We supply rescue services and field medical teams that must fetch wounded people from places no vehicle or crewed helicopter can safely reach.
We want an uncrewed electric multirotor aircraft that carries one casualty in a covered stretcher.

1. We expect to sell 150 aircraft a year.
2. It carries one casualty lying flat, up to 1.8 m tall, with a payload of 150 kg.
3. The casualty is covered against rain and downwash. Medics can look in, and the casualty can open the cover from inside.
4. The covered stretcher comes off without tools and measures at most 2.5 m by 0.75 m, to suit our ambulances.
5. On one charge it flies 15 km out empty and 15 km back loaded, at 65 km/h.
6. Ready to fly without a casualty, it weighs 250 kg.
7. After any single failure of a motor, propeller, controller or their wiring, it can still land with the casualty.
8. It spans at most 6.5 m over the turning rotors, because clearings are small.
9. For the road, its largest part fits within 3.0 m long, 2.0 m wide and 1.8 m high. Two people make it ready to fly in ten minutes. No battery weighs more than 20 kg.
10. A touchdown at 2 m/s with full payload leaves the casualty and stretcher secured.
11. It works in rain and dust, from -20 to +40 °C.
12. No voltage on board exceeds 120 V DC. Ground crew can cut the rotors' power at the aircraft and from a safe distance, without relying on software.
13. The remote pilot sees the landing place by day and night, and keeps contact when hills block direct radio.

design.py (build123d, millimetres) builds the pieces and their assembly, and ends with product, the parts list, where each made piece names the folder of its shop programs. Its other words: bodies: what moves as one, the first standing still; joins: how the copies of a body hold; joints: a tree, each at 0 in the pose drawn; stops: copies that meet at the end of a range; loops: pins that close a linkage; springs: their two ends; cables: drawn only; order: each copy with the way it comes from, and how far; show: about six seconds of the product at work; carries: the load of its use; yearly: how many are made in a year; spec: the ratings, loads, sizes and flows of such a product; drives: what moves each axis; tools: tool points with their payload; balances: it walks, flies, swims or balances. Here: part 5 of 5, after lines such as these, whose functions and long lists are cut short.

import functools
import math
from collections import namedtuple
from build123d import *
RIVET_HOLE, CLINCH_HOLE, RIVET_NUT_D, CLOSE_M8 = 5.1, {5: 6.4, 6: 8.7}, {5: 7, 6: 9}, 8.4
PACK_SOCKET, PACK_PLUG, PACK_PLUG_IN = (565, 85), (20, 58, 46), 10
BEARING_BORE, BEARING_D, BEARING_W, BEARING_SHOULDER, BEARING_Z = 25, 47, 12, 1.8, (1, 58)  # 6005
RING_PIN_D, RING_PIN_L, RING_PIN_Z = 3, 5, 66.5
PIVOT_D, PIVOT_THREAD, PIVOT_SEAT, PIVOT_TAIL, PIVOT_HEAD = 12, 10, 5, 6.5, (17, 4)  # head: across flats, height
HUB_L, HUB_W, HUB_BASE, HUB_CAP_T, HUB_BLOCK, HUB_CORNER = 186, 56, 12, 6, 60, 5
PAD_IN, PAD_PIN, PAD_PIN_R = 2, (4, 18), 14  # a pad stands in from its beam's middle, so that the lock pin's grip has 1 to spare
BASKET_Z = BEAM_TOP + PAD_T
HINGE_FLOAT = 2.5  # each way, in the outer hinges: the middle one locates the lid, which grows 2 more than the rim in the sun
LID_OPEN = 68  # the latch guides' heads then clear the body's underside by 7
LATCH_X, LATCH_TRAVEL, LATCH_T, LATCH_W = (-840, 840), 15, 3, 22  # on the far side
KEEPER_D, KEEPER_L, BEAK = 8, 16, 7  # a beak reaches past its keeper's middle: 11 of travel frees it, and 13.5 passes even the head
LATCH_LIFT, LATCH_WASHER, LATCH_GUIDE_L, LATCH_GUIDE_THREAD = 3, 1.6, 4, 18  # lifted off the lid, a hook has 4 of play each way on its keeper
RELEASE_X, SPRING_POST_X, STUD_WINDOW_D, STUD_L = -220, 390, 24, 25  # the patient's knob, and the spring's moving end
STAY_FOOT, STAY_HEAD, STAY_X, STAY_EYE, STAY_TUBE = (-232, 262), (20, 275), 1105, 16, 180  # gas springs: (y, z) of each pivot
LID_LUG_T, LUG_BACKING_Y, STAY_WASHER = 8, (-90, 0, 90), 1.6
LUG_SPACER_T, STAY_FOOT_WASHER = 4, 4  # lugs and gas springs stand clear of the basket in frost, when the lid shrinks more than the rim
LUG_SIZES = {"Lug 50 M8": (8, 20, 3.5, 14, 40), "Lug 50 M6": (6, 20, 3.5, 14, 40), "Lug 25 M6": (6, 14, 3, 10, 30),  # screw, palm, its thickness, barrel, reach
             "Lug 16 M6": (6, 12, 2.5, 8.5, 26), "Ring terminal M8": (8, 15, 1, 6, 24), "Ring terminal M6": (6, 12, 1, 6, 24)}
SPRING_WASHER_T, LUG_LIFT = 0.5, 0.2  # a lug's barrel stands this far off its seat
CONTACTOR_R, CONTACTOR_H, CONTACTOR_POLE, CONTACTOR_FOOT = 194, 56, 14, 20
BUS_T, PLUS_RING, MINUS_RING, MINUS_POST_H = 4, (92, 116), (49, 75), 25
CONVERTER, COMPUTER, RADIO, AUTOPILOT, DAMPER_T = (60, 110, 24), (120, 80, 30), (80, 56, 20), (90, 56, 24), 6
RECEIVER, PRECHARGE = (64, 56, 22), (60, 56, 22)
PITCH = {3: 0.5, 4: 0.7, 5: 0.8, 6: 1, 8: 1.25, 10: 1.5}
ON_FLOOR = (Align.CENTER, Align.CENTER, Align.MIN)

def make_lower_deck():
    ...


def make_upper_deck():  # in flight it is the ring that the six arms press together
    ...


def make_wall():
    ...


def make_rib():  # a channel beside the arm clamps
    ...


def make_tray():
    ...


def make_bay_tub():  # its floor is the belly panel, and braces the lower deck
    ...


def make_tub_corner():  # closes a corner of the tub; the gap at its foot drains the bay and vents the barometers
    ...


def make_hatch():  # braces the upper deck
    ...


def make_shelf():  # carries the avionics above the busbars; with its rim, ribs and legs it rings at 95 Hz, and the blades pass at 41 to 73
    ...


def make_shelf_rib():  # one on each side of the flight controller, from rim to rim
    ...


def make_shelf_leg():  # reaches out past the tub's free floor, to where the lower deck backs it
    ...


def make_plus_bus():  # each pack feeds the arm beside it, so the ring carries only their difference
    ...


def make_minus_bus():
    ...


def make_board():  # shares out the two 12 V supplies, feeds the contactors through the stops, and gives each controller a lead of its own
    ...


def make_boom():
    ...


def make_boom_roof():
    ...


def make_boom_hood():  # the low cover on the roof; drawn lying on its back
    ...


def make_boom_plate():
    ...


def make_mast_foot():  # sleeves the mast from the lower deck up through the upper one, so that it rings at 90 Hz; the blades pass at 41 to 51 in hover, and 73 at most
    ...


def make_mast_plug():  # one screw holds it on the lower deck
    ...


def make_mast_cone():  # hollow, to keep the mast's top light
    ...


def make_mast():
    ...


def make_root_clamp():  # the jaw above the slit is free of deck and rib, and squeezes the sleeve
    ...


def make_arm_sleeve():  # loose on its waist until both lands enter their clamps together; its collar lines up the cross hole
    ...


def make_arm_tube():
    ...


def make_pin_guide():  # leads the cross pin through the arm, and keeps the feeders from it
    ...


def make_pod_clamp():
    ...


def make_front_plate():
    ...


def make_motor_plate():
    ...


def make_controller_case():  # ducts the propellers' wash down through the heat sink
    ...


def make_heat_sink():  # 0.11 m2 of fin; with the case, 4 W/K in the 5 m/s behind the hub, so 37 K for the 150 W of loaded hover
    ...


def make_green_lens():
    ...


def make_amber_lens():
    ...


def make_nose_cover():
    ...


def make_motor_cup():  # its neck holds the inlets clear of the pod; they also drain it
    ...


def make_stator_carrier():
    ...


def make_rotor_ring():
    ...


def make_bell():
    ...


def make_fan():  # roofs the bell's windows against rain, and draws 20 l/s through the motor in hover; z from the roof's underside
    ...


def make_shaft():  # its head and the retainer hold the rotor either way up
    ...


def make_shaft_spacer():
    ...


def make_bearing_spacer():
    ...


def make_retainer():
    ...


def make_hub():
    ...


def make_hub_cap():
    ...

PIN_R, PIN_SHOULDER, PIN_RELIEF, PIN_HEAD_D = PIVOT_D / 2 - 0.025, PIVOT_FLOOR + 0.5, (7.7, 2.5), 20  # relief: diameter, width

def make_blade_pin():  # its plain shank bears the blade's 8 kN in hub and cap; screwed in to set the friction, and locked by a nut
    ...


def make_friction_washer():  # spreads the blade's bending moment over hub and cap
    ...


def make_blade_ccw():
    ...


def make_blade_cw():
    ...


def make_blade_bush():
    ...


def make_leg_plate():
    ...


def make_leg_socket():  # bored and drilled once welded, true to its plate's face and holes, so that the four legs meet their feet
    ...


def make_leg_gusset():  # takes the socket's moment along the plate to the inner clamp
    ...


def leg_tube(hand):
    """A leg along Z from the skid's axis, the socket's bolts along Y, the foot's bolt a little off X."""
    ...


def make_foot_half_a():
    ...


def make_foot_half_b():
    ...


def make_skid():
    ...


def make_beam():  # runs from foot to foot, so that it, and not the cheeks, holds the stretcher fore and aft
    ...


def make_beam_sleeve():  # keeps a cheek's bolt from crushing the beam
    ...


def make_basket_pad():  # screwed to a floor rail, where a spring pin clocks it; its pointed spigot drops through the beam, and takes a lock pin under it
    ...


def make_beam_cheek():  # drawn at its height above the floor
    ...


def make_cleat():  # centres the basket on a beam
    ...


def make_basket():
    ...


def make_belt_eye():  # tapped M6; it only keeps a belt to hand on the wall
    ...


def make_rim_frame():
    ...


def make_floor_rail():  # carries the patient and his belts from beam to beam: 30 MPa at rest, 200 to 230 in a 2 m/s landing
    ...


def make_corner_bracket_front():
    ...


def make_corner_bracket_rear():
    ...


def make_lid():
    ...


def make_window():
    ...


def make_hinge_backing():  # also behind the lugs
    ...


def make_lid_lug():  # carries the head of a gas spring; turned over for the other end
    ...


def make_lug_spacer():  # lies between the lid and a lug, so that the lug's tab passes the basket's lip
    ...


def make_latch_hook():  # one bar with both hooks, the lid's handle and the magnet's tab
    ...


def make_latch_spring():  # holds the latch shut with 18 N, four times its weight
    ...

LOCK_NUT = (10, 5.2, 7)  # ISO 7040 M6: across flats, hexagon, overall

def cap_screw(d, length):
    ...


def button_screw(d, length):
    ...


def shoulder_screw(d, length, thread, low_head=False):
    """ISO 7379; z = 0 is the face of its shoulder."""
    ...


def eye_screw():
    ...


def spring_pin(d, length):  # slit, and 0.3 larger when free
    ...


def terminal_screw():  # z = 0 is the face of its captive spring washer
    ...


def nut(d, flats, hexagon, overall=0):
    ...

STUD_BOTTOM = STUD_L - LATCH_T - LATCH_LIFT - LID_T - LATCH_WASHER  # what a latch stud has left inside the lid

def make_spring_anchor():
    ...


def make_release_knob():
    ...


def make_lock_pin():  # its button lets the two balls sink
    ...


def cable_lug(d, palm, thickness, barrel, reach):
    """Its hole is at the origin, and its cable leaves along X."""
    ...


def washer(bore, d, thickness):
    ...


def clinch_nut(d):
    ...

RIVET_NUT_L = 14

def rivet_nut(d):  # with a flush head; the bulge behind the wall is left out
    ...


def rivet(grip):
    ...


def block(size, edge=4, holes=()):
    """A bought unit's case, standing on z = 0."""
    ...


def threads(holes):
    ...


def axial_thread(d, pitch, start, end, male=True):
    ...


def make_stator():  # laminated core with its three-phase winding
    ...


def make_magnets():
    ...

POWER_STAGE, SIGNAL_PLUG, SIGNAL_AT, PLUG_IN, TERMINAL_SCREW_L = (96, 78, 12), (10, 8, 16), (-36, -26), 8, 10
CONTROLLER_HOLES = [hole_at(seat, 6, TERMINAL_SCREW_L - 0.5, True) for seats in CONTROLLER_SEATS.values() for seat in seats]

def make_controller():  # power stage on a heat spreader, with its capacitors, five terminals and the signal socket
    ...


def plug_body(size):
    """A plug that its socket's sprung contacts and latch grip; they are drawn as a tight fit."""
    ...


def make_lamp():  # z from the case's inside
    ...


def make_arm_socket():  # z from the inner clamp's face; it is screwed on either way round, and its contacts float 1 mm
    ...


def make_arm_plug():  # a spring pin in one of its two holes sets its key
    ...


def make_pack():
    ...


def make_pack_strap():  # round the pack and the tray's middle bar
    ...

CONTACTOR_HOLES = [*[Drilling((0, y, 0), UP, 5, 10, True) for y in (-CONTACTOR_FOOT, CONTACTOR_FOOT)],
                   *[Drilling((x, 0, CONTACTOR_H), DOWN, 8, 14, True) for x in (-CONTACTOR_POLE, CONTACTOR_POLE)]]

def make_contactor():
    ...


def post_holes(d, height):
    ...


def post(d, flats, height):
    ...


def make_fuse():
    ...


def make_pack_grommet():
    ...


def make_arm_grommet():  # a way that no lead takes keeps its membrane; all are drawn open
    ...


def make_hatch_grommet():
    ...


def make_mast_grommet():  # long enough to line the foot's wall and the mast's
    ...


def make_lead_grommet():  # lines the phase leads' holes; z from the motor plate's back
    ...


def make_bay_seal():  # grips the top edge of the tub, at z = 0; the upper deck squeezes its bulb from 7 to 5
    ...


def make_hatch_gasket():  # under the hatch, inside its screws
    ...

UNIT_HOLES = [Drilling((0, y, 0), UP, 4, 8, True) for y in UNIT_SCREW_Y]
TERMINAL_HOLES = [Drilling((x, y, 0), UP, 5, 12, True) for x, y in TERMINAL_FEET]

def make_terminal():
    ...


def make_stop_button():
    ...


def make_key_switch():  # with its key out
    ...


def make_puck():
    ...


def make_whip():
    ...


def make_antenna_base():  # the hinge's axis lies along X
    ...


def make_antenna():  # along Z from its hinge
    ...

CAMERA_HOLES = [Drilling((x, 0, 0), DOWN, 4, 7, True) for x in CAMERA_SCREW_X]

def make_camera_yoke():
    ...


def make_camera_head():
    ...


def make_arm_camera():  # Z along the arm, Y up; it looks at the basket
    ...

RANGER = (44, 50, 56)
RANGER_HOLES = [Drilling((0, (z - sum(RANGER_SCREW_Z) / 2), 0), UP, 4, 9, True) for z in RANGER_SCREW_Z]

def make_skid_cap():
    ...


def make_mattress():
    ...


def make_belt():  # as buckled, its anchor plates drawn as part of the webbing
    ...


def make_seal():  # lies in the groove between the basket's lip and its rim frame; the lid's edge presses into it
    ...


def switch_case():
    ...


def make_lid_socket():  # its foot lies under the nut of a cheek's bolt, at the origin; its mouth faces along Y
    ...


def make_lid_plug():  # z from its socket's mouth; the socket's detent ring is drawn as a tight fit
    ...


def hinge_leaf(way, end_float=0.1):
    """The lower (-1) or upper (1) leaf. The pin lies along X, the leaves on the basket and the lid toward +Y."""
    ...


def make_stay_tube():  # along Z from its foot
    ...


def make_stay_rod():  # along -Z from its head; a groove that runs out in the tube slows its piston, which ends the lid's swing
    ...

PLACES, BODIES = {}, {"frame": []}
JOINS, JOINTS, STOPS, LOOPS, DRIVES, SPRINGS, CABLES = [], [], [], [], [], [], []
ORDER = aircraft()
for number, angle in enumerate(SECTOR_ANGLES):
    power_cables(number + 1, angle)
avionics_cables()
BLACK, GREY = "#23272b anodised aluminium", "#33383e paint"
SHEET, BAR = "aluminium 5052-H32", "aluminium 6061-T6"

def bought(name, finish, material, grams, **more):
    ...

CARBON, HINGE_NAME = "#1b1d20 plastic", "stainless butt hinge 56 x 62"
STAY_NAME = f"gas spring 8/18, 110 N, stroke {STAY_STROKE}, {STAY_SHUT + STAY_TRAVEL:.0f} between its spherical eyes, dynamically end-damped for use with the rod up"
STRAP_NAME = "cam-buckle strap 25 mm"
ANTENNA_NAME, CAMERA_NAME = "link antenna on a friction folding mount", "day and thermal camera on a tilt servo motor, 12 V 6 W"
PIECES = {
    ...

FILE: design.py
    **{f"Rivet nut M{d}": bought(f"blind rivet nut M{d}, flush head", "zinc steel", "mild steel S235", 3, threads=axial_thread(d, PITCH[d], 0, -RIVET_NUT_L, False))
       for d in RIVET_NUT_D},
    "Shoulder screw": bought("shoulder screw ISO 7379 10 x 16, M8, class 12.9", "zinc steel", "alloy steel 42CrMo4", 24, threads=axial_thread(8, PITCH[8], 0, -13)),
    "Short shoulder screw": bought("shoulder screw 10 x 16, M8 x 9.5, class 12.9", "zinc steel", "alloy steel 42CrMo4", 23, threads=axial_thread(8, PITCH[8], 0, -9.5)),
    "Keeper": bought(f"shoulder screw ISO 7379 8 x {KEEPER_L}, M6", "stainless steel", "stainless steel 304", 13, threads=axial_thread(6, PITCH[6], 0, -11)),
    "Latch guide": bought(f"low-head shoulder screw 8 x {LATCH_GUIDE_L}, M6 x 18", "stainless steel", "stainless steel 304", 8, threads=axial_thread(6, PITCH[6], 0, -LATCH_GUIDE_THREAD)),
    "Thick washer M6": bought("washer DIN 7349 M6, 6.4 x 17 x 3", "stainless steel", "stainless steel 304", 4.6),
    "Thick washer M8": bought("washer DIN 7349 M8, 8.4 x 21 x 4", "stainless steel", "stainless steel 304", 9.2),
    "Terminal screw": bought("socket screw M6 x 10 with a captive spring washer", "zinc steel", "bolt steel 23MnB4", 5, threads=axial_thread(6, PITCH[6], 0, -TERMINAL_SCREW_L)),
    "Spring anchor": bought("grooved spring anchor post, M6 female", "stainless steel", "stainless steel 303", 7, threads=axial_thread(6, PITCH[6], 0, STUD_BOTTOM, False)),
    "Release knob": bought("mushroom knob 25, M6 female", "#f07818 plastic", "PA6", 10, threads=axial_thread(6, PITCH[6], 0, STUD_BOTTOM, False)),
    "Lock pin": bought("ball-lock pin 8 x 50", "stainless steel", "stainless steel 304", 40),
    "Eye screw": bought("eye screw M5 x 6, ring 18", "blackened steel", "mild steel S235", 6, threads=axial_thread(5, PITCH[5], 0, -HUB_CAP_T)),
    "Spring pin": bought("spring pin ISO 8752 3 x 5", "blackened steel", "spring steel", 0.2),
    "Pad pin": bought("spring pin ISO 8752 4 x 18", "stainless steel", "stainless spring steel 301", 1.1),
    **{"Blade " + hand: bought(f"carbon-epoxy folding blade for a 67 inch propeller, {hand}, from a balanced pair; 2600 rpm, root proof-loaded to 22 kN",
                               "#1c1e1c plastic", "carbon fibre", 430) for hand in ("CW", "CCW")},
    "Arm tube": bought("roll-wrapped carbon fibre tube 70 x 66 with a glass outer ply, ground, cut and drilled", CARBON, "carbon fibre", 760),
    "Leg A": bought("roll-wrapped carbon fibre tube 55 x 51, cut and drilled right-handed", CARBON, "carbon fibre", 477),
    "Leg B": bought("roll-wrapped carbon fibre tube 55 x 51, cut and drilled left-handed", CARBON, "carbon fibre", 477),
    "Mast": bought("roll-wrapped carbon fibre tube 22 x 17, ground, cut and drilled", CARBON, "carbon fibre", 138),
    "Stator": bought("frameless outrunner motor 146 x 32, 35 rpm/V, 100 V 8 kW: wound stator", "copper", "electrical steel M270-35A", 1500),
    "Magnet set": bought("frameless outrunner motor 146 x 32: rotor magnets, 42 poles, N45SH", "nickel", "neodymium", 300),
    "Controller": bought("sensorless field-oriented speed controller, 120 V, 180 A, 240 A peak, M6 terminals, opto-isolated PWM input, temperature on isolated CAN, lamp output, potted",
                         "#1f5c3a plastic", "FR4", 300, threads=threads(CONTROLLER_HOLES)),
    "Signal plug": bought("keyed latching plug, 4 signal contacts, 3 mm pitch", "black plastic", "PA6", 2),
    "Lamp": bought("flat potted LED lamp 12 V 1 W, on leads", "white plastic", "PC", 2),
    "Arm socket": bought("keyed blind-mate power socket, 4 x 250 A and 6 signal contacts, all floating", "#d8a21c plastic", "PBT-GF30", 130),
    "Arm plug": bought("keyed blind-mate power plug, 4 x 250 A and 6 signal contacts", "#d8a21c plastic", "PBT-GF30", 110),
    "Battery pack": bought("protected lithium-ion battery pack 24S, 88.8 V 43 Ah, 430 A peak, with handle, 500 A fuse, and cell and temperature monitor on CAN", "#3f4036 plastic", "PC-ABS V0", 16000),
    "Pack plug": bought("latching battery plug, 2 x 500 A and 3 signal contacts", "#b8202a plastic", "PC V0", 120),
    "Pack strap": bought(STRAP_NAME, "black fabric", "webbing", 25, flexible=True),
    "Strap buckle": bought(STRAP_NAME, "zinc", "zinc", 30),
    "Contactor": bought("sealed DC contactor 500 A, normally open, coil 12 V 6 W, with an auxiliary contact", "black plastic", "PBT-GF30 V0", 380, threads=threads(CONTACTOR_HOLES)),
    "Arm fuse": bought("bolt-down fuse 250 A 125 V", "#d9d4c0 plastic", "copper", 25),
    **{name: bought(f"crimped tube lug {name.split()[1]} mm2, {name.split()[2]}", "tin", "copper", grams) for name, grams in (("Lug 50 M8", 20), ("Lug 50 M6", 20), ("Lug 25 M6", 10), ("Lug 16 M6", 6))},
    **{f"Ring terminal M{d}": bought(f"insulated ring terminal 2.5 mm2, M{d}", "tin", "copper", 2) for d in (6, 8)},
    "Fuse post": bought("busbar insulator 60, M6", "#b8202a plastic", "bakelite", 45, threads=threads(post_holes(6, CONTACTOR_H + BUS_T))),
    "Bus post": bought("busbar insulator 25, M6", "#b8202a plastic", "bakelite", 22, threads=threads(post_holes(6, MINUS_POST_H))),
    **{name: bought(f"cable entry grommet for a 46 hole, {ways} ways", "black rubber", "rubber EPDM", 12)
       for name, ways in (("Pack grommet", "two 12 mm and one 4 mm"), ("Arm grommet", "one 12 mm, two 8.5 mm and six 4 mm"), ("Hatch grommet", "two 5 mm"))},
    "Mast grommet": bought("sleeve grommet for an 8 hole, 7.5 long", "black rubber", "rubber EPDM", 0.4),
    "Lead grommet": bought("three-way sleeve grommet for 7.5 mm leads", "black rubber", "silicone", 2),
    "Bay seal": bought("clip-on edge seal with a 7 mm top bulb, for 1.5 mm sheet", "black rubber", "rubber EPDM", 150),
    "Hatch gasket": bought("self-adhesive EPDM sponge strip 10 x 6", "black foam", "foam", 16),
    "Converter": bought("DC-DC converter 36-120 V to 12 V, 150 W, common minus, with a remote-off input and a 5 A fuse at its lead's lug", "aluminium", BAR, 220, threads=threads(UNIT_HOLES)),
    "Computer": bought("companion computer 12 V 15 W", "#3a3f45 paint", BAR, 280, threads=threads(UNIT_HOLES)),
    "Radio": bought("mesh data radio 12 V 8 W", "#3a3f45 paint", BAR, 120, threads=threads(UNIT_HOLES)),
    "Stop receiver": bought("radio stop receiver 12 V 2 W, with two normally closed relays 6 A, an enable output and its hand-held transmitter", "#d8a21c paint", BAR, 90, threads=threads(UNIT_HOLES)),
    "Precharge": bought("precharge module 120 V: normally open two-pole relay 12 V 1 W, self-limiting 10 ohm PTC, bleed resistor, two sense outputs, and a 10 A fuse at each lead's lug", "aluminium", BAR, 100, threads=threads(UNIT_HOLES)),
    "Flight controller": bought("flight controller with three inertial units and barometers, two 5 V inputs, 3 W, 12 PWM outputs, two CAN ports", "#e07818 plastic", "PC-ABS", 95),
    "Damper": bought("self-adhesive damping pad 6 mm", "grey foam", "foam", 6),
    "Satellite terminal": bought("flat-panel satellite terminal 12 V 40 W", "white plastic", "PC", 1150, threads=threads(TERMINAL_HOLES)),
    "Navigation antenna": bought("satellite navigation receiver with compass, 5 V 1 W", "#2b2f35 plastic", "ASA", 95),
    "Stop button": bought("latching stop button 22 mm, 2 NC, positive opening, 6 A", "#c0281e plastic", "PA6", 40, threads=axial_thread(22, 1, 0, -16)),
    "Key switch": bought("two-pole key switch 22 mm, IP67", "black plastic", "PA6", 40, threads=axial_thread(22, 1, 0, -16)),
    "Button nut": bought("panel nut M22 x 1", "black plastic", "PA6", 4, threads=axial_thread(22, 1, 0, 5, False)),
    "Whip antenna": bought("capsule antenna on a semi-rigid lead, M6 bulkhead", "black plastic", "ABS", 16, threads=axial_thread(6, 1, 0, -12)),
    "Antenna base": bought(ANTENNA_NAME, BLACK, BAR, 90, threads=axial_thread(16, 1.5, 0, -14)),
    "Antenna": bought(ANTENNA_NAME, "black plastic", "ASA", 120),
    "Camera yoke": bought(CAMERA_NAME, "#2b2f35 plastic", "PC-ABS", 70, threads=threads(CAMERA_HOLES)),
    "Camera head": bought(CAMERA_NAME, "#45484a plastic", "PC-ABS", 90),
    "Arm camera": bought("action camera with its own protected cell, on a tube clamp 70", "black plastic", "PC", 190),
    "Rangefinder": bought("laser rangefinder 5 V 1 W, IP67", "#4a4f48 plastic", "PC", 70, threads=threads(RANGER_HOLES)),
    "Lid switch": bought("screw-mount reed switch 0.5 A", "black plastic", "PA6", 7),
    "Lid socket": bought("sealed breakaway socket, 2 poles, IP67, on an angle foot", "black plastic", "PA6", 14),
    "Lid plug": bought("sealed breakaway plug, 2 poles, pulls out at 30 N", "black plastic", "PA6", 6),
    "Lid magnet": bought("screw-mount actuating magnet", "black plastic", "PA6", 14),
    "Skid cap": bought("ribbed tube plug 50", "black rubber", "rubber EPDM", 14),
    "Mattress": bought("covered stretcher mattress 50 mm", "black foam", "foam", 1100),
    "Footrest": bought("covered stretcher footrest", "black foam", "foam", 150),
    "Belt": bought("stretcher restraint 50 mm with quick-release buckle and steel anchor plates", "black fabric", "webbing", 160),
    "Seal": bought("self-adhesive soft EPDM sponge profile 18 x 10", "black foam", "foam", 130),
    **{f"{kind} {leaf} leaf": bought(name, "#23272b paint", "stainless steel 304", grams) for leaf, grams in (("lower", 55), ("upper", 50))
       for kind, name in (("Hinge", HINGE_NAME), ("Floating hinge", f"{HINGE_NAME}, with {2 * HINGE_FLOAT:g} of end float"))},
    "Stay tube": bought(STAY_NAME, "black paint", "mild steel S235", 130),
    "Stay rod": bought(STAY_NAME, "chrome", "steel C45", 80)}
PIECES["Blade pin"]["threads"] = axial_thread(PIVOT_THREAD, PITCH[PIVOT_THREAD], PIN_SHOULDER - PIN_RELIEF[1], -PIVOT_TAIL)


def copies(name, piece):
    return [place * piece for place in PLACES[name]]


if __name__ == "__main__":
    assembly = Compound(children=[
        *copies("Lower deck", make_lower_deck()),  # Lower deck
        *copies("Whip antenna", make_whip()),  # Whip antenna
        *copies("Tray", make_tray()),  # Tray
        *copies("Bay tub", make_bay_tub()),  # Bay tub
        *copies("Tub corner", make_tub_corner()),  # Tub corner
        *copies("Arm grommet", make_arm_grommet()),  # Arm grommet
        *copies("Pack grommet", make_pack_grommet()),  # Pack grommet
        *copies("Bay seal", make_bay_seal()),  # Bay seal
        *copies("Contactor", make_contactor()),  # Contactor
        *copies("Fuse post", post(6, 22, CONTACTOR_H + BUS_T)),  # Fuse post
        *copies("Bus post", post(6, 22, MINUS_POST_H)),  # Bus post
        *copies("Minus bus", make_minus_bus()),  # Minus bus
        *copies("Plus bus", make_plus_bus()),  # Plus bus
        *copies("Arm fuse", make_fuse()),  # Arm fuse
        *copies("Lug 50 M8", cable_lug(*LUG_SIZES["Lug 50 M8"])),  # Lug 50 M8
        *copies("Lug 50 M6", cable_lug(*LUG_SIZES["Lug 50 M6"])),  # Lug 50 M6
        *copies("Lug 25 M6", cable_lug(*LUG_SIZES["Lug 25 M6"])),  # Lug 25 M6
        *copies("Lug 16 M6", cable_lug(*LUG_SIZES["Lug 16 M6"])),  # Lug 16 M6
        *copies("Ring terminal M8", cable_lug(*LUG_SIZES["Ring terminal M8"])),  # Ring terminal M8
        *copies("Ring terminal M6", cable_lug(*LUG_SIZES["Ring terminal M6"])),  # Ring terminal M6
        *copies("Shelf", make_shelf()),  # Shelf
        *copies("Shelf rib", make_shelf_rib()),  # Shelf rib
        *copies("Shelf leg", make_shelf_leg()),  # Shelf leg
        *copies("Interlock board", make_board()),  # Interlock board
        *copies("Converter", block(CONVERTER, holes=UNIT_HOLES)),  # Converter
        *copies("Computer", block(COMPUTER, holes=UNIT_HOLES)),  # Computer
        *copies("Radio", block(RADIO, holes=UNIT_HOLES)),  # Radio
        *copies("Stop receiver", block(RECEIVER, holes=UNIT_HOLES)),  # Stop receiver
        *copies("Precharge", block(PRECHARGE, holes=UNIT_HOLES)),  # Precharge
        *copies("Damper", block((*AUTOPILOT[:2], DAMPER_T))),  # Damper
        *copies("Flight controller", block(AUTOPILOT)),  # Flight controller
        *copies("Root clamp", make_root_clamp()),  # Root clamp
        *copies("Rib", make_rib()),  # Rib
        *copies("Arm socket", make_arm_socket()),  # Arm socket
        *copies("Leg plate", make_leg_plate()),  # Leg plate
        *copies("Leg socket", make_leg_socket()),  # Leg socket
        *copies("Leg gusset", make_leg_gusset()),  # Leg gusset
        *copies("Upper deck", make_upper_deck()),  # Upper deck
        *copies("Antenna base", make_antenna_base()),  # Antenna base
        *copies("Antenna", make_antenna()),  # Antenna
        *copies("Stop button", make_stop_button()),  # Stop button
        *copies("Key switch", make_key_switch()),  # Key switch
        *copies("Wall", make_wall()),  # Wall
        *copies("Hatch", make_hatch()),  # Hatch
        *copies("Hatch gasket", make_hatch_gasket()),  # Hatch gasket
        *copies("Hatch grommet", make_hatch_grommet()),  # Hatch grommet
        *copies("Satellite terminal", make_terminal()),  # Satellite terminal
        *copies("Mast", make_mast()),  # Mast
        *copies("Mast foot", make_mast_foot()),  # Mast foot
        *copies("Mast plug", make_mast_plug()),  # Mast plug
        *copies("Mast cone", make_mast_cone()),  # Mast cone
        *copies("Mast grommet", make_mast_grommet()),  # Mast grommet
        *copies("Navigation antenna", make_puck()),  # Navigation antenna
        *copies("Leg A", leg_tube(1)),  # Leg A
        *copies("Leg B", leg_tube(-1)),  # Leg B
        *copies("Skid", make_skid()),  # Skid
        *copies("Skid cap", make_skid_cap()),  # Skid cap
        *copies("Foot half B", make_foot_half_b()),  # Foot half B
        *copies("Foot half A", make_foot_half_a()),  # Foot half A
        *copies("Beam cheek", make_beam_cheek()),  # Beam cheek
        *copies("Beam", make_beam()),  # Beam
        *copies("Beam sleeve", make_beam_sleeve()),  # Beam sleeve
        *copies("Rangefinder", block(RANGER, holes=RANGER_HOLES)),  # Rangefinder
        *copies("Cleat", make_cleat()),  # Cleat
        *copies("Basket pad", make_basket_pad()),  # Basket pad
        *copies("Pad pin", spring_pin(*PAD_PIN)),  # Pad pin

        *copies("Lock pin", make_lock_pin()),  # Lock pin
        *copies("Basket", make_basket()),  # Basket
        *copies("Rim frame", make_rim_frame()),  # Rim frame
        *copies("Seal", make_seal()),  # Seal
        *copies("Corner bracket front", make_corner_bracket_front()),  # Corner bracket front
        *copies("Corner bracket rear", make_corner_bracket_rear()),  # Corner bracket rear
        *copies("Hinge lower leaf", hinge_leaf(-1)),  # Hinge lower leaf
        *copies("Hinge upper leaf", hinge_leaf(1)),  # Hinge upper leaf
        *copies("Floating hinge lower leaf", hinge_leaf(-1)),  # Floating hinge lower leaf
        *copies("Floating hinge upper leaf", hinge_leaf(1, HINGE_FLOAT)),  # Floating hinge upper leaf
        *copies("Floor rail", make_floor_rail()),  # Floor rail
        *copies("Mattress", make_mattress()),  # Mattress
        *copies("Footrest", block((50, 280, 110), 15)),  # Footrest
        *copies("Belt", make_belt()),  # Belt
        *copies("Belt eye", make_belt_eye()),  # Belt eye
        *copies("Lid switch", switch_case()),  # Lid switch
        *copies("Lid socket", make_lid_socket()),  # Lid socket
        *copies("Lid plug", make_lid_plug()),  # Lid plug
        *copies("Lid", make_lid()),  # Lid
        *copies("Window", make_window()),  # Window
        *copies("Lid lug", make_lid_lug()),  # Lid lug
        *copies("Lug spacer", make_lug_spacer()),  # Lug spacer
        *copies("Hinge backing", make_hinge_backing()),  # Hinge backing
        *copies("Lid magnet", switch_case()),  # Lid magnet
        *copies("Latch hook", make_latch_hook()),  # Latch hook
        *copies("Latch guide", shoulder_screw(KEEPER_D, LATCH_GUIDE_L, LATCH_GUIDE_THREAD, low_head=True)),  # Latch guide
        *copies("Latch spring", make_latch_spring()),  # Latch spring
        *copies("Spring anchor", make_spring_anchor()),  # Spring anchor
        *copies("Release knob", make_release_knob()),  # Release knob
        *copies("Keeper", shoulder_screw(KEEPER_D, KEEPER_L, 11)),  # Keeper
        *copies("Stay tube", make_stay_tube()),  # Stay tube
        *copies("Stay rod", make_stay_rod()),  # Stay rod
        *copies("Boom plate", make_boom_plate()),  # Boom plate
        *copies("Boom", make_boom()),  # Boom
        *copies("Boom roof", make_boom_roof()),  # Boom roof
        *copies("Boom hood", make_boom_hood()),  # Boom hood
        *copies("Camera yoke", make_camera_yoke()),  # Camera yoke
        *copies("Camera head", make_camera_head()),  # Camera head
        *copies("Arm tube", make_arm_tube()),  # Arm tube
        *copies("Pin guide", make_pin_guide()),  # Pin guide
        *copies("Arm sleeve", make_arm_sleeve()),  # Arm sleeve
        *copies("Arm plug", make_arm_plug()),  # Arm plug
        *copies("Pod clamp", make_pod_clamp()),  # Pod clamp
        *copies("Stator carrier", make_stator_carrier()),  # Stator carrier
        *copies("Bearing spacer", make_bearing_spacer()),  # Bearing spacer
        *copies("Bearing outer ring", washer(32.6, BEARING_D, BEARING_W)),  # Bearing outer ring
        *copies("Bearing inner ring", washer(BEARING_BORE, 32, BEARING_W)),  # Bearing inner ring
        *copies("Stator", make_stator()),  # Stator
        *copies("Motor cup", make_motor_cup()),  # Motor cup
        *copies("Motor plate", make_motor_plate()),  # Motor plate
        *copies("Lead grommet", make_lead_grommet()),  # Lead grommet
        *copies("Bell", make_bell()),  # Bell
        *copies("Fan", make_fan()),  # Fan
        *copies("Rotor ring", make_rotor_ring()),  # Rotor ring
        *copies("Magnet set", make_magnets()),  # Magnet set
        *copies("Shaft", make_shaft()),  # Shaft
        *copies("Shaft spacer", make_shaft_spacer()),  # Shaft spacer
        *copies("Spring pin", spring_pin(RING_PIN_D, RING_PIN_L)),  # Spring pin
        *copies("Retainer", make_retainer()),  # Retainer
        *copies("Hub", make_hub()),  # Hub
        *copies("Blade CW", make_blade_cw()),  # Blade CW
        *copies("Blade bush", make_blade_bush()),  # Blade bush
        *copies("Hub cap", make_hub_cap()),  # Hub cap
        *copies("Blade pin", make_blade_pin()),  # Blade pin
        *copies("Blade CCW", make_blade_ccw()),  # Blade CCW
        *copies("Front plate", make_front_plate()),  # Front plate
        *copies("Controller case", make_controller_case()),  # Controller case
        *copies("Heat sink", make_heat_sink()),  # Heat sink
        *copies("Controller", make_controller()),  # Controller
        *copies("Signal plug", plug_body(SIGNAL_PLUG)),  # Signal plug
        *copies("Lamp", make_lamp()),  # Lamp
        *copies("Green lens", make_green_lens()),  # Green lens
        *copies("Amber lens", make_amber_lens()),  # Amber lens
        *copies("Nose cover", make_nose_cover()),  # Nose cover
        *copies("Arm camera", make_arm_camera()),  # Arm camera
        *copies("Battery pack", make_pack()),  # Battery pack
        *copies("Pack strap", make_pack_strap()),  # Pack strap
        *copies("Strap buckle", block((44, 32, 9))),  # Strap buckle
        *copies("Pack plug", plug_body(PACK_PLUG)),  # Pack plug
        *copies("Button nut", nut(22, 27, 5)),  # Button nut
        *copies("Button screw M3x8", button_screw(3, 8)),  # Button screw M3x8
        *copies("Button screw M4x8", button_screw(4, 8)),  # Button screw M4x8
        *copies("Button screw M4x30", button_screw(4, 30)),  # Button screw M4x30
        *copies("Button screw M5x10", button_screw(5, 10)),  # Button screw M5x10
        *copies("Button screw M5x12", button_screw(5, 12)),  # Button screw M5x12
        *copies("Button screw M5x16", button_screw(5, 16)),  # Button screw M5x16
        *copies("Button screw M5x20", button_screw(5, 20)),  # Button screw M5x20
        *copies("Button screw M6x8", button_screw(6, 8)),  # Button screw M6x8
        *copies("Button screw M6x10", button_screw(6, 10)),  # Button screw M6x10
        *copies("Button screw M6x12", button_screw(6, 12)),  # Button screw M6x12
        *copies("Button screw M6x16", button_screw(6, 16)),  # Button screw M6x16
        *copies("Button screw M8x12", button_screw(8, 12)),  # Button screw M8x12
        *copies("Button screw M8x16", button_screw(8, 16)),  # Button screw M8x16
        *copies("Button screw M8x20", button_screw(8, 20)),  # Button screw M8x20
        *copies("Cap screw M3x6", cap_screw(3, 6)),  # Cap screw M3x6
        *copies("Cap screw M3x18", cap_screw(3, 18)),  # Cap screw M3x18
        *copies("Cap screw M4x8", cap_screw(4, 8)),  # Cap screw M4x8
        *copies("Cap screw M4x10", cap_screw(4, 10)),  # Cap screw M4x10
        *copies("Cap screw M4x12", cap_screw(4, 12)),  # Cap screw M4x12
        *copies("Cap screw M5x12", cap_screw(5, 12)),  # Cap screw M5x12
        *copies("Cap screw M5x18", cap_screw(5, 18)),  # Cap screw M5x18
        *copies("Cap screw M6x10", cap_screw(6, 10)),  # Cap screw M6x10
        *copies("Cap screw M6x16", cap_screw(6, 16)),  # Cap screw M6x16
        *copies("Cap screw M6x20", cap_screw(6, 20)),  # Cap screw M6x20
        *copies("Cap screw M6x25", cap_screw(6, 25)),  # Cap screw M6x25
        *copies("Cap screw M6x30", cap_screw(6, 30)),  # Cap screw M6x30
        *copies("Cap screw M6x35", cap_screw(6, 35)),  # Cap screw M6x35
        *copies("Cap screw M6x45", cap_screw(6, 45)),  # Cap screw M6x45
        *copies("Cap screw M6x75", cap_screw(6, 75)),  # Cap screw M6x75
        *copies("Cap screw M6x80", cap_screw(6, 80)),  # Cap screw M6x80
        *copies("Cap screw M6x100", cap_screw(6, 100)),  # Cap screw M6x100
        *copies("Cap screw M8x16", cap_screw(8, 16)),  # Cap screw M8x16
        *copies("Cap screw M8x130", cap_screw(8, 130)),  # Cap screw M8x130
        *copies("Clinch nut M5", clinch_nut(5)),  # Clinch nut M5
        *copies("Clinch nut M6", clinch_nut(6)),  # Clinch nut M6
        *copies("Eye screw", eye_screw()),  # Eye screw
        *copies("Friction washer", make_friction_washer()),  # Friction washer
        *copies("Lock nut M6", nut(6, *LOCK_NUT)),  # Lock nut M6
        *copies("Rivet 5x4.5", rivet(4.5)),  # Rivet 5x4.5
        *copies("Rivet 5x7.5", rivet(7.5)),  # Rivet 5x7.5
        *copies("Rivet nut M5", rivet_nut(5)),  # Rivet nut M5
        *copies("Rivet nut M6", rivet_nut(6)),  # Rivet nut M6
        *copies("Short shoulder screw", shoulder_screw(10, STAY_EYE, 9.5)),  # Short shoulder screw
        *copies("Shoulder screw", shoulder_screw(10, STAY_EYE, 13)),  # Shoulder screw
        *copies("Spring washer M6", washer(6.4, 12, SPRING_WASHER_T)),  # Spring washer M6
        *copies("Spring washer M8", washer(8.4, 16, SPRING_WASHER_T)),  # Spring washer M8
        *copies("Standoff M3x8", washer(3, 4.2, 8)),  # Standoff M3x8
        *copies("Stud M6x25", Cylinder(3, STUD_L, align=ON_FLOOR)),  # Stud M6x25
        *copies("Terminal screw", terminal_screw()),  # Terminal screw
        *copies("Thick washer M6", washer(6.4, 17, LATCH_LIFT)),  # Thick washer M6
        *copies("Thick washer M8", washer(8.4, 21, STAY_FOOT_WASHER)),  # Thick washer M8
        *copies("Thin nut M6", nut(6, 10, 3)),  # Thin nut M6
        *copies("Thin nut M8", nut(8, 13, 4)),  # Thin nut M8
        *copies("Thin nut M10", nut(10, 16, 5)),  # Thin nut M10
        *copies("Thin nut M16", nut(16, 24, 8)),  # Thin nut M16
        *copies("Washer M6", washer(6.4, 12, LATCH_WASHER)),  # Washer M6
        *copies("Washer M8", washer(8.4, 16, STAY_WASHER)),  # Washer M8
    ])

ROTOR_NAMES = [drive["joint"] for drive in DRIVES if drive["joint"].startswith("rotor")]
product = {
    "name": "Twelve-rotor casualty evacuation drone",
    "yearly": 150,
    "pieces": PIECES, "bodies": BODIES, "joins": JOINS, "joints": JOINTS, "stops": STOPS, "loops": LOOPS, "springs": SPRINGS, "drives": DRIVES,
    "tools": [{"on": "Basket-1", "at": [0, 0, BASKET_Z + 100], "payload_kg": 150}],
    "balances": True,
    "carries": [{"on": ["Floor rail-1", "Floor rail-2"], "newtons": 1470}],
    # 88.8 V bus: six 24S packs of 3.8 kWh (131 A each in loaded hover, 430 A peak), each by a 500 A plug and 50 mm2 cable through its own contactor to the busbars.
    #   Each controller: its own 250 A fuse, 250 A contacts at the arm's root, and 25 mm2 silicone cable to bolted lugs (66 A in hover, 215 A peak); an arm's two share a 50 mm2 return.
    #   Each motor: three 16 mm2 phase leads on bolted lugs from its controller (119 A in hover), sensorless; a fan on its bell cools it. No brakes or encoders.
    #   Each controller has an opto-isolated PWM pair of its own, so its socket gives it its place. It reports its temperature on the packs' CAN, and feeds its two lamps.
    # The contactors are normally open. Their coils (0.43 A each, each fused) and the precharge relay's are fed through diodes by two stop channels, A and B:
    #   a converter, a 5 A fuse, a normally closed pole of the stop button, a normally closed relay of the stop receiver; each channel has its own leads and plugs.
    #   The button or the radio stop opens both channels, and the key ends both supplies: all contactors drop, and the bus bleeds down. No processor takes part.
    #   One lost converter, fuse, lead or plug drops neither the bus nor a stop, and the board reads each channel. The crew carries the transmitter outside the discs.
    # The board can only close the contactors; each then holds itself by its auxiliary contact. It arms when it has seen both channels open and close by the button
    #   and by the radio, every contactor open and the bus dead, the lid latched, the receiver's enable, and the packs within 1 V of each other by their own CAN,
    #   and when precharge has brought the bus to 90% of the pack's voltage within 2 s. On a shorted bus the PTC limits itself, and the board gives up.
    # 12 V: two 150 W converters on fused leads from the packs' side of contactors 1 and 4; the key switch shuts both off by closing their remote-off inputs.
    #   The first feeds the satellite terminal (3.3 A), the second the computer and, through it, the camera (1.8 A). Either can feed the interlock board alone (4.2 A).
    #   The board feeds the radio (0.7 A) and the stop receiver (0.2 A), each through its own diodes and fuse.
    # 5 V from three converters on the board: two for the flight controller alone, one for the board's processor and, through a fuse each,
    #   the navigation receiver (on its own CAN) and the rangefinder (serial). The latch's reed switch comes through a breakaway plug at the rear beam; in flight it only warns.
    # Five antennas reach the radio by coaxial leads, and one the stop receiver; radio, terminal and flight controller have data leads to the computer.
    # The camera under the right arm runs on its own cell.
    "cables": CABLES,
    "order": ORDER,
    "show": [{"move": {"latch": LATCH_TRAVEL}, "seconds": 0.3},
             {"move": {"lid": LID_OPEN, "left antenna": 90, "right antenna": 90}, "seconds": 1.2},
             {"move": {"lid": 0, "camera tilt": 60}, "seconds": 1.2},
             {"move": {"latch": 0}, "seconds": 0.3},
             {"move": {**{name: 1800 for name in ROTOR_NAMES}, "camera tilt": 0}, "seconds": 3.5, "steady": True}],
    "spec": {"grams": 250000,
             "volts": 88.8, "watts": 70000}}  # in hover with the patient
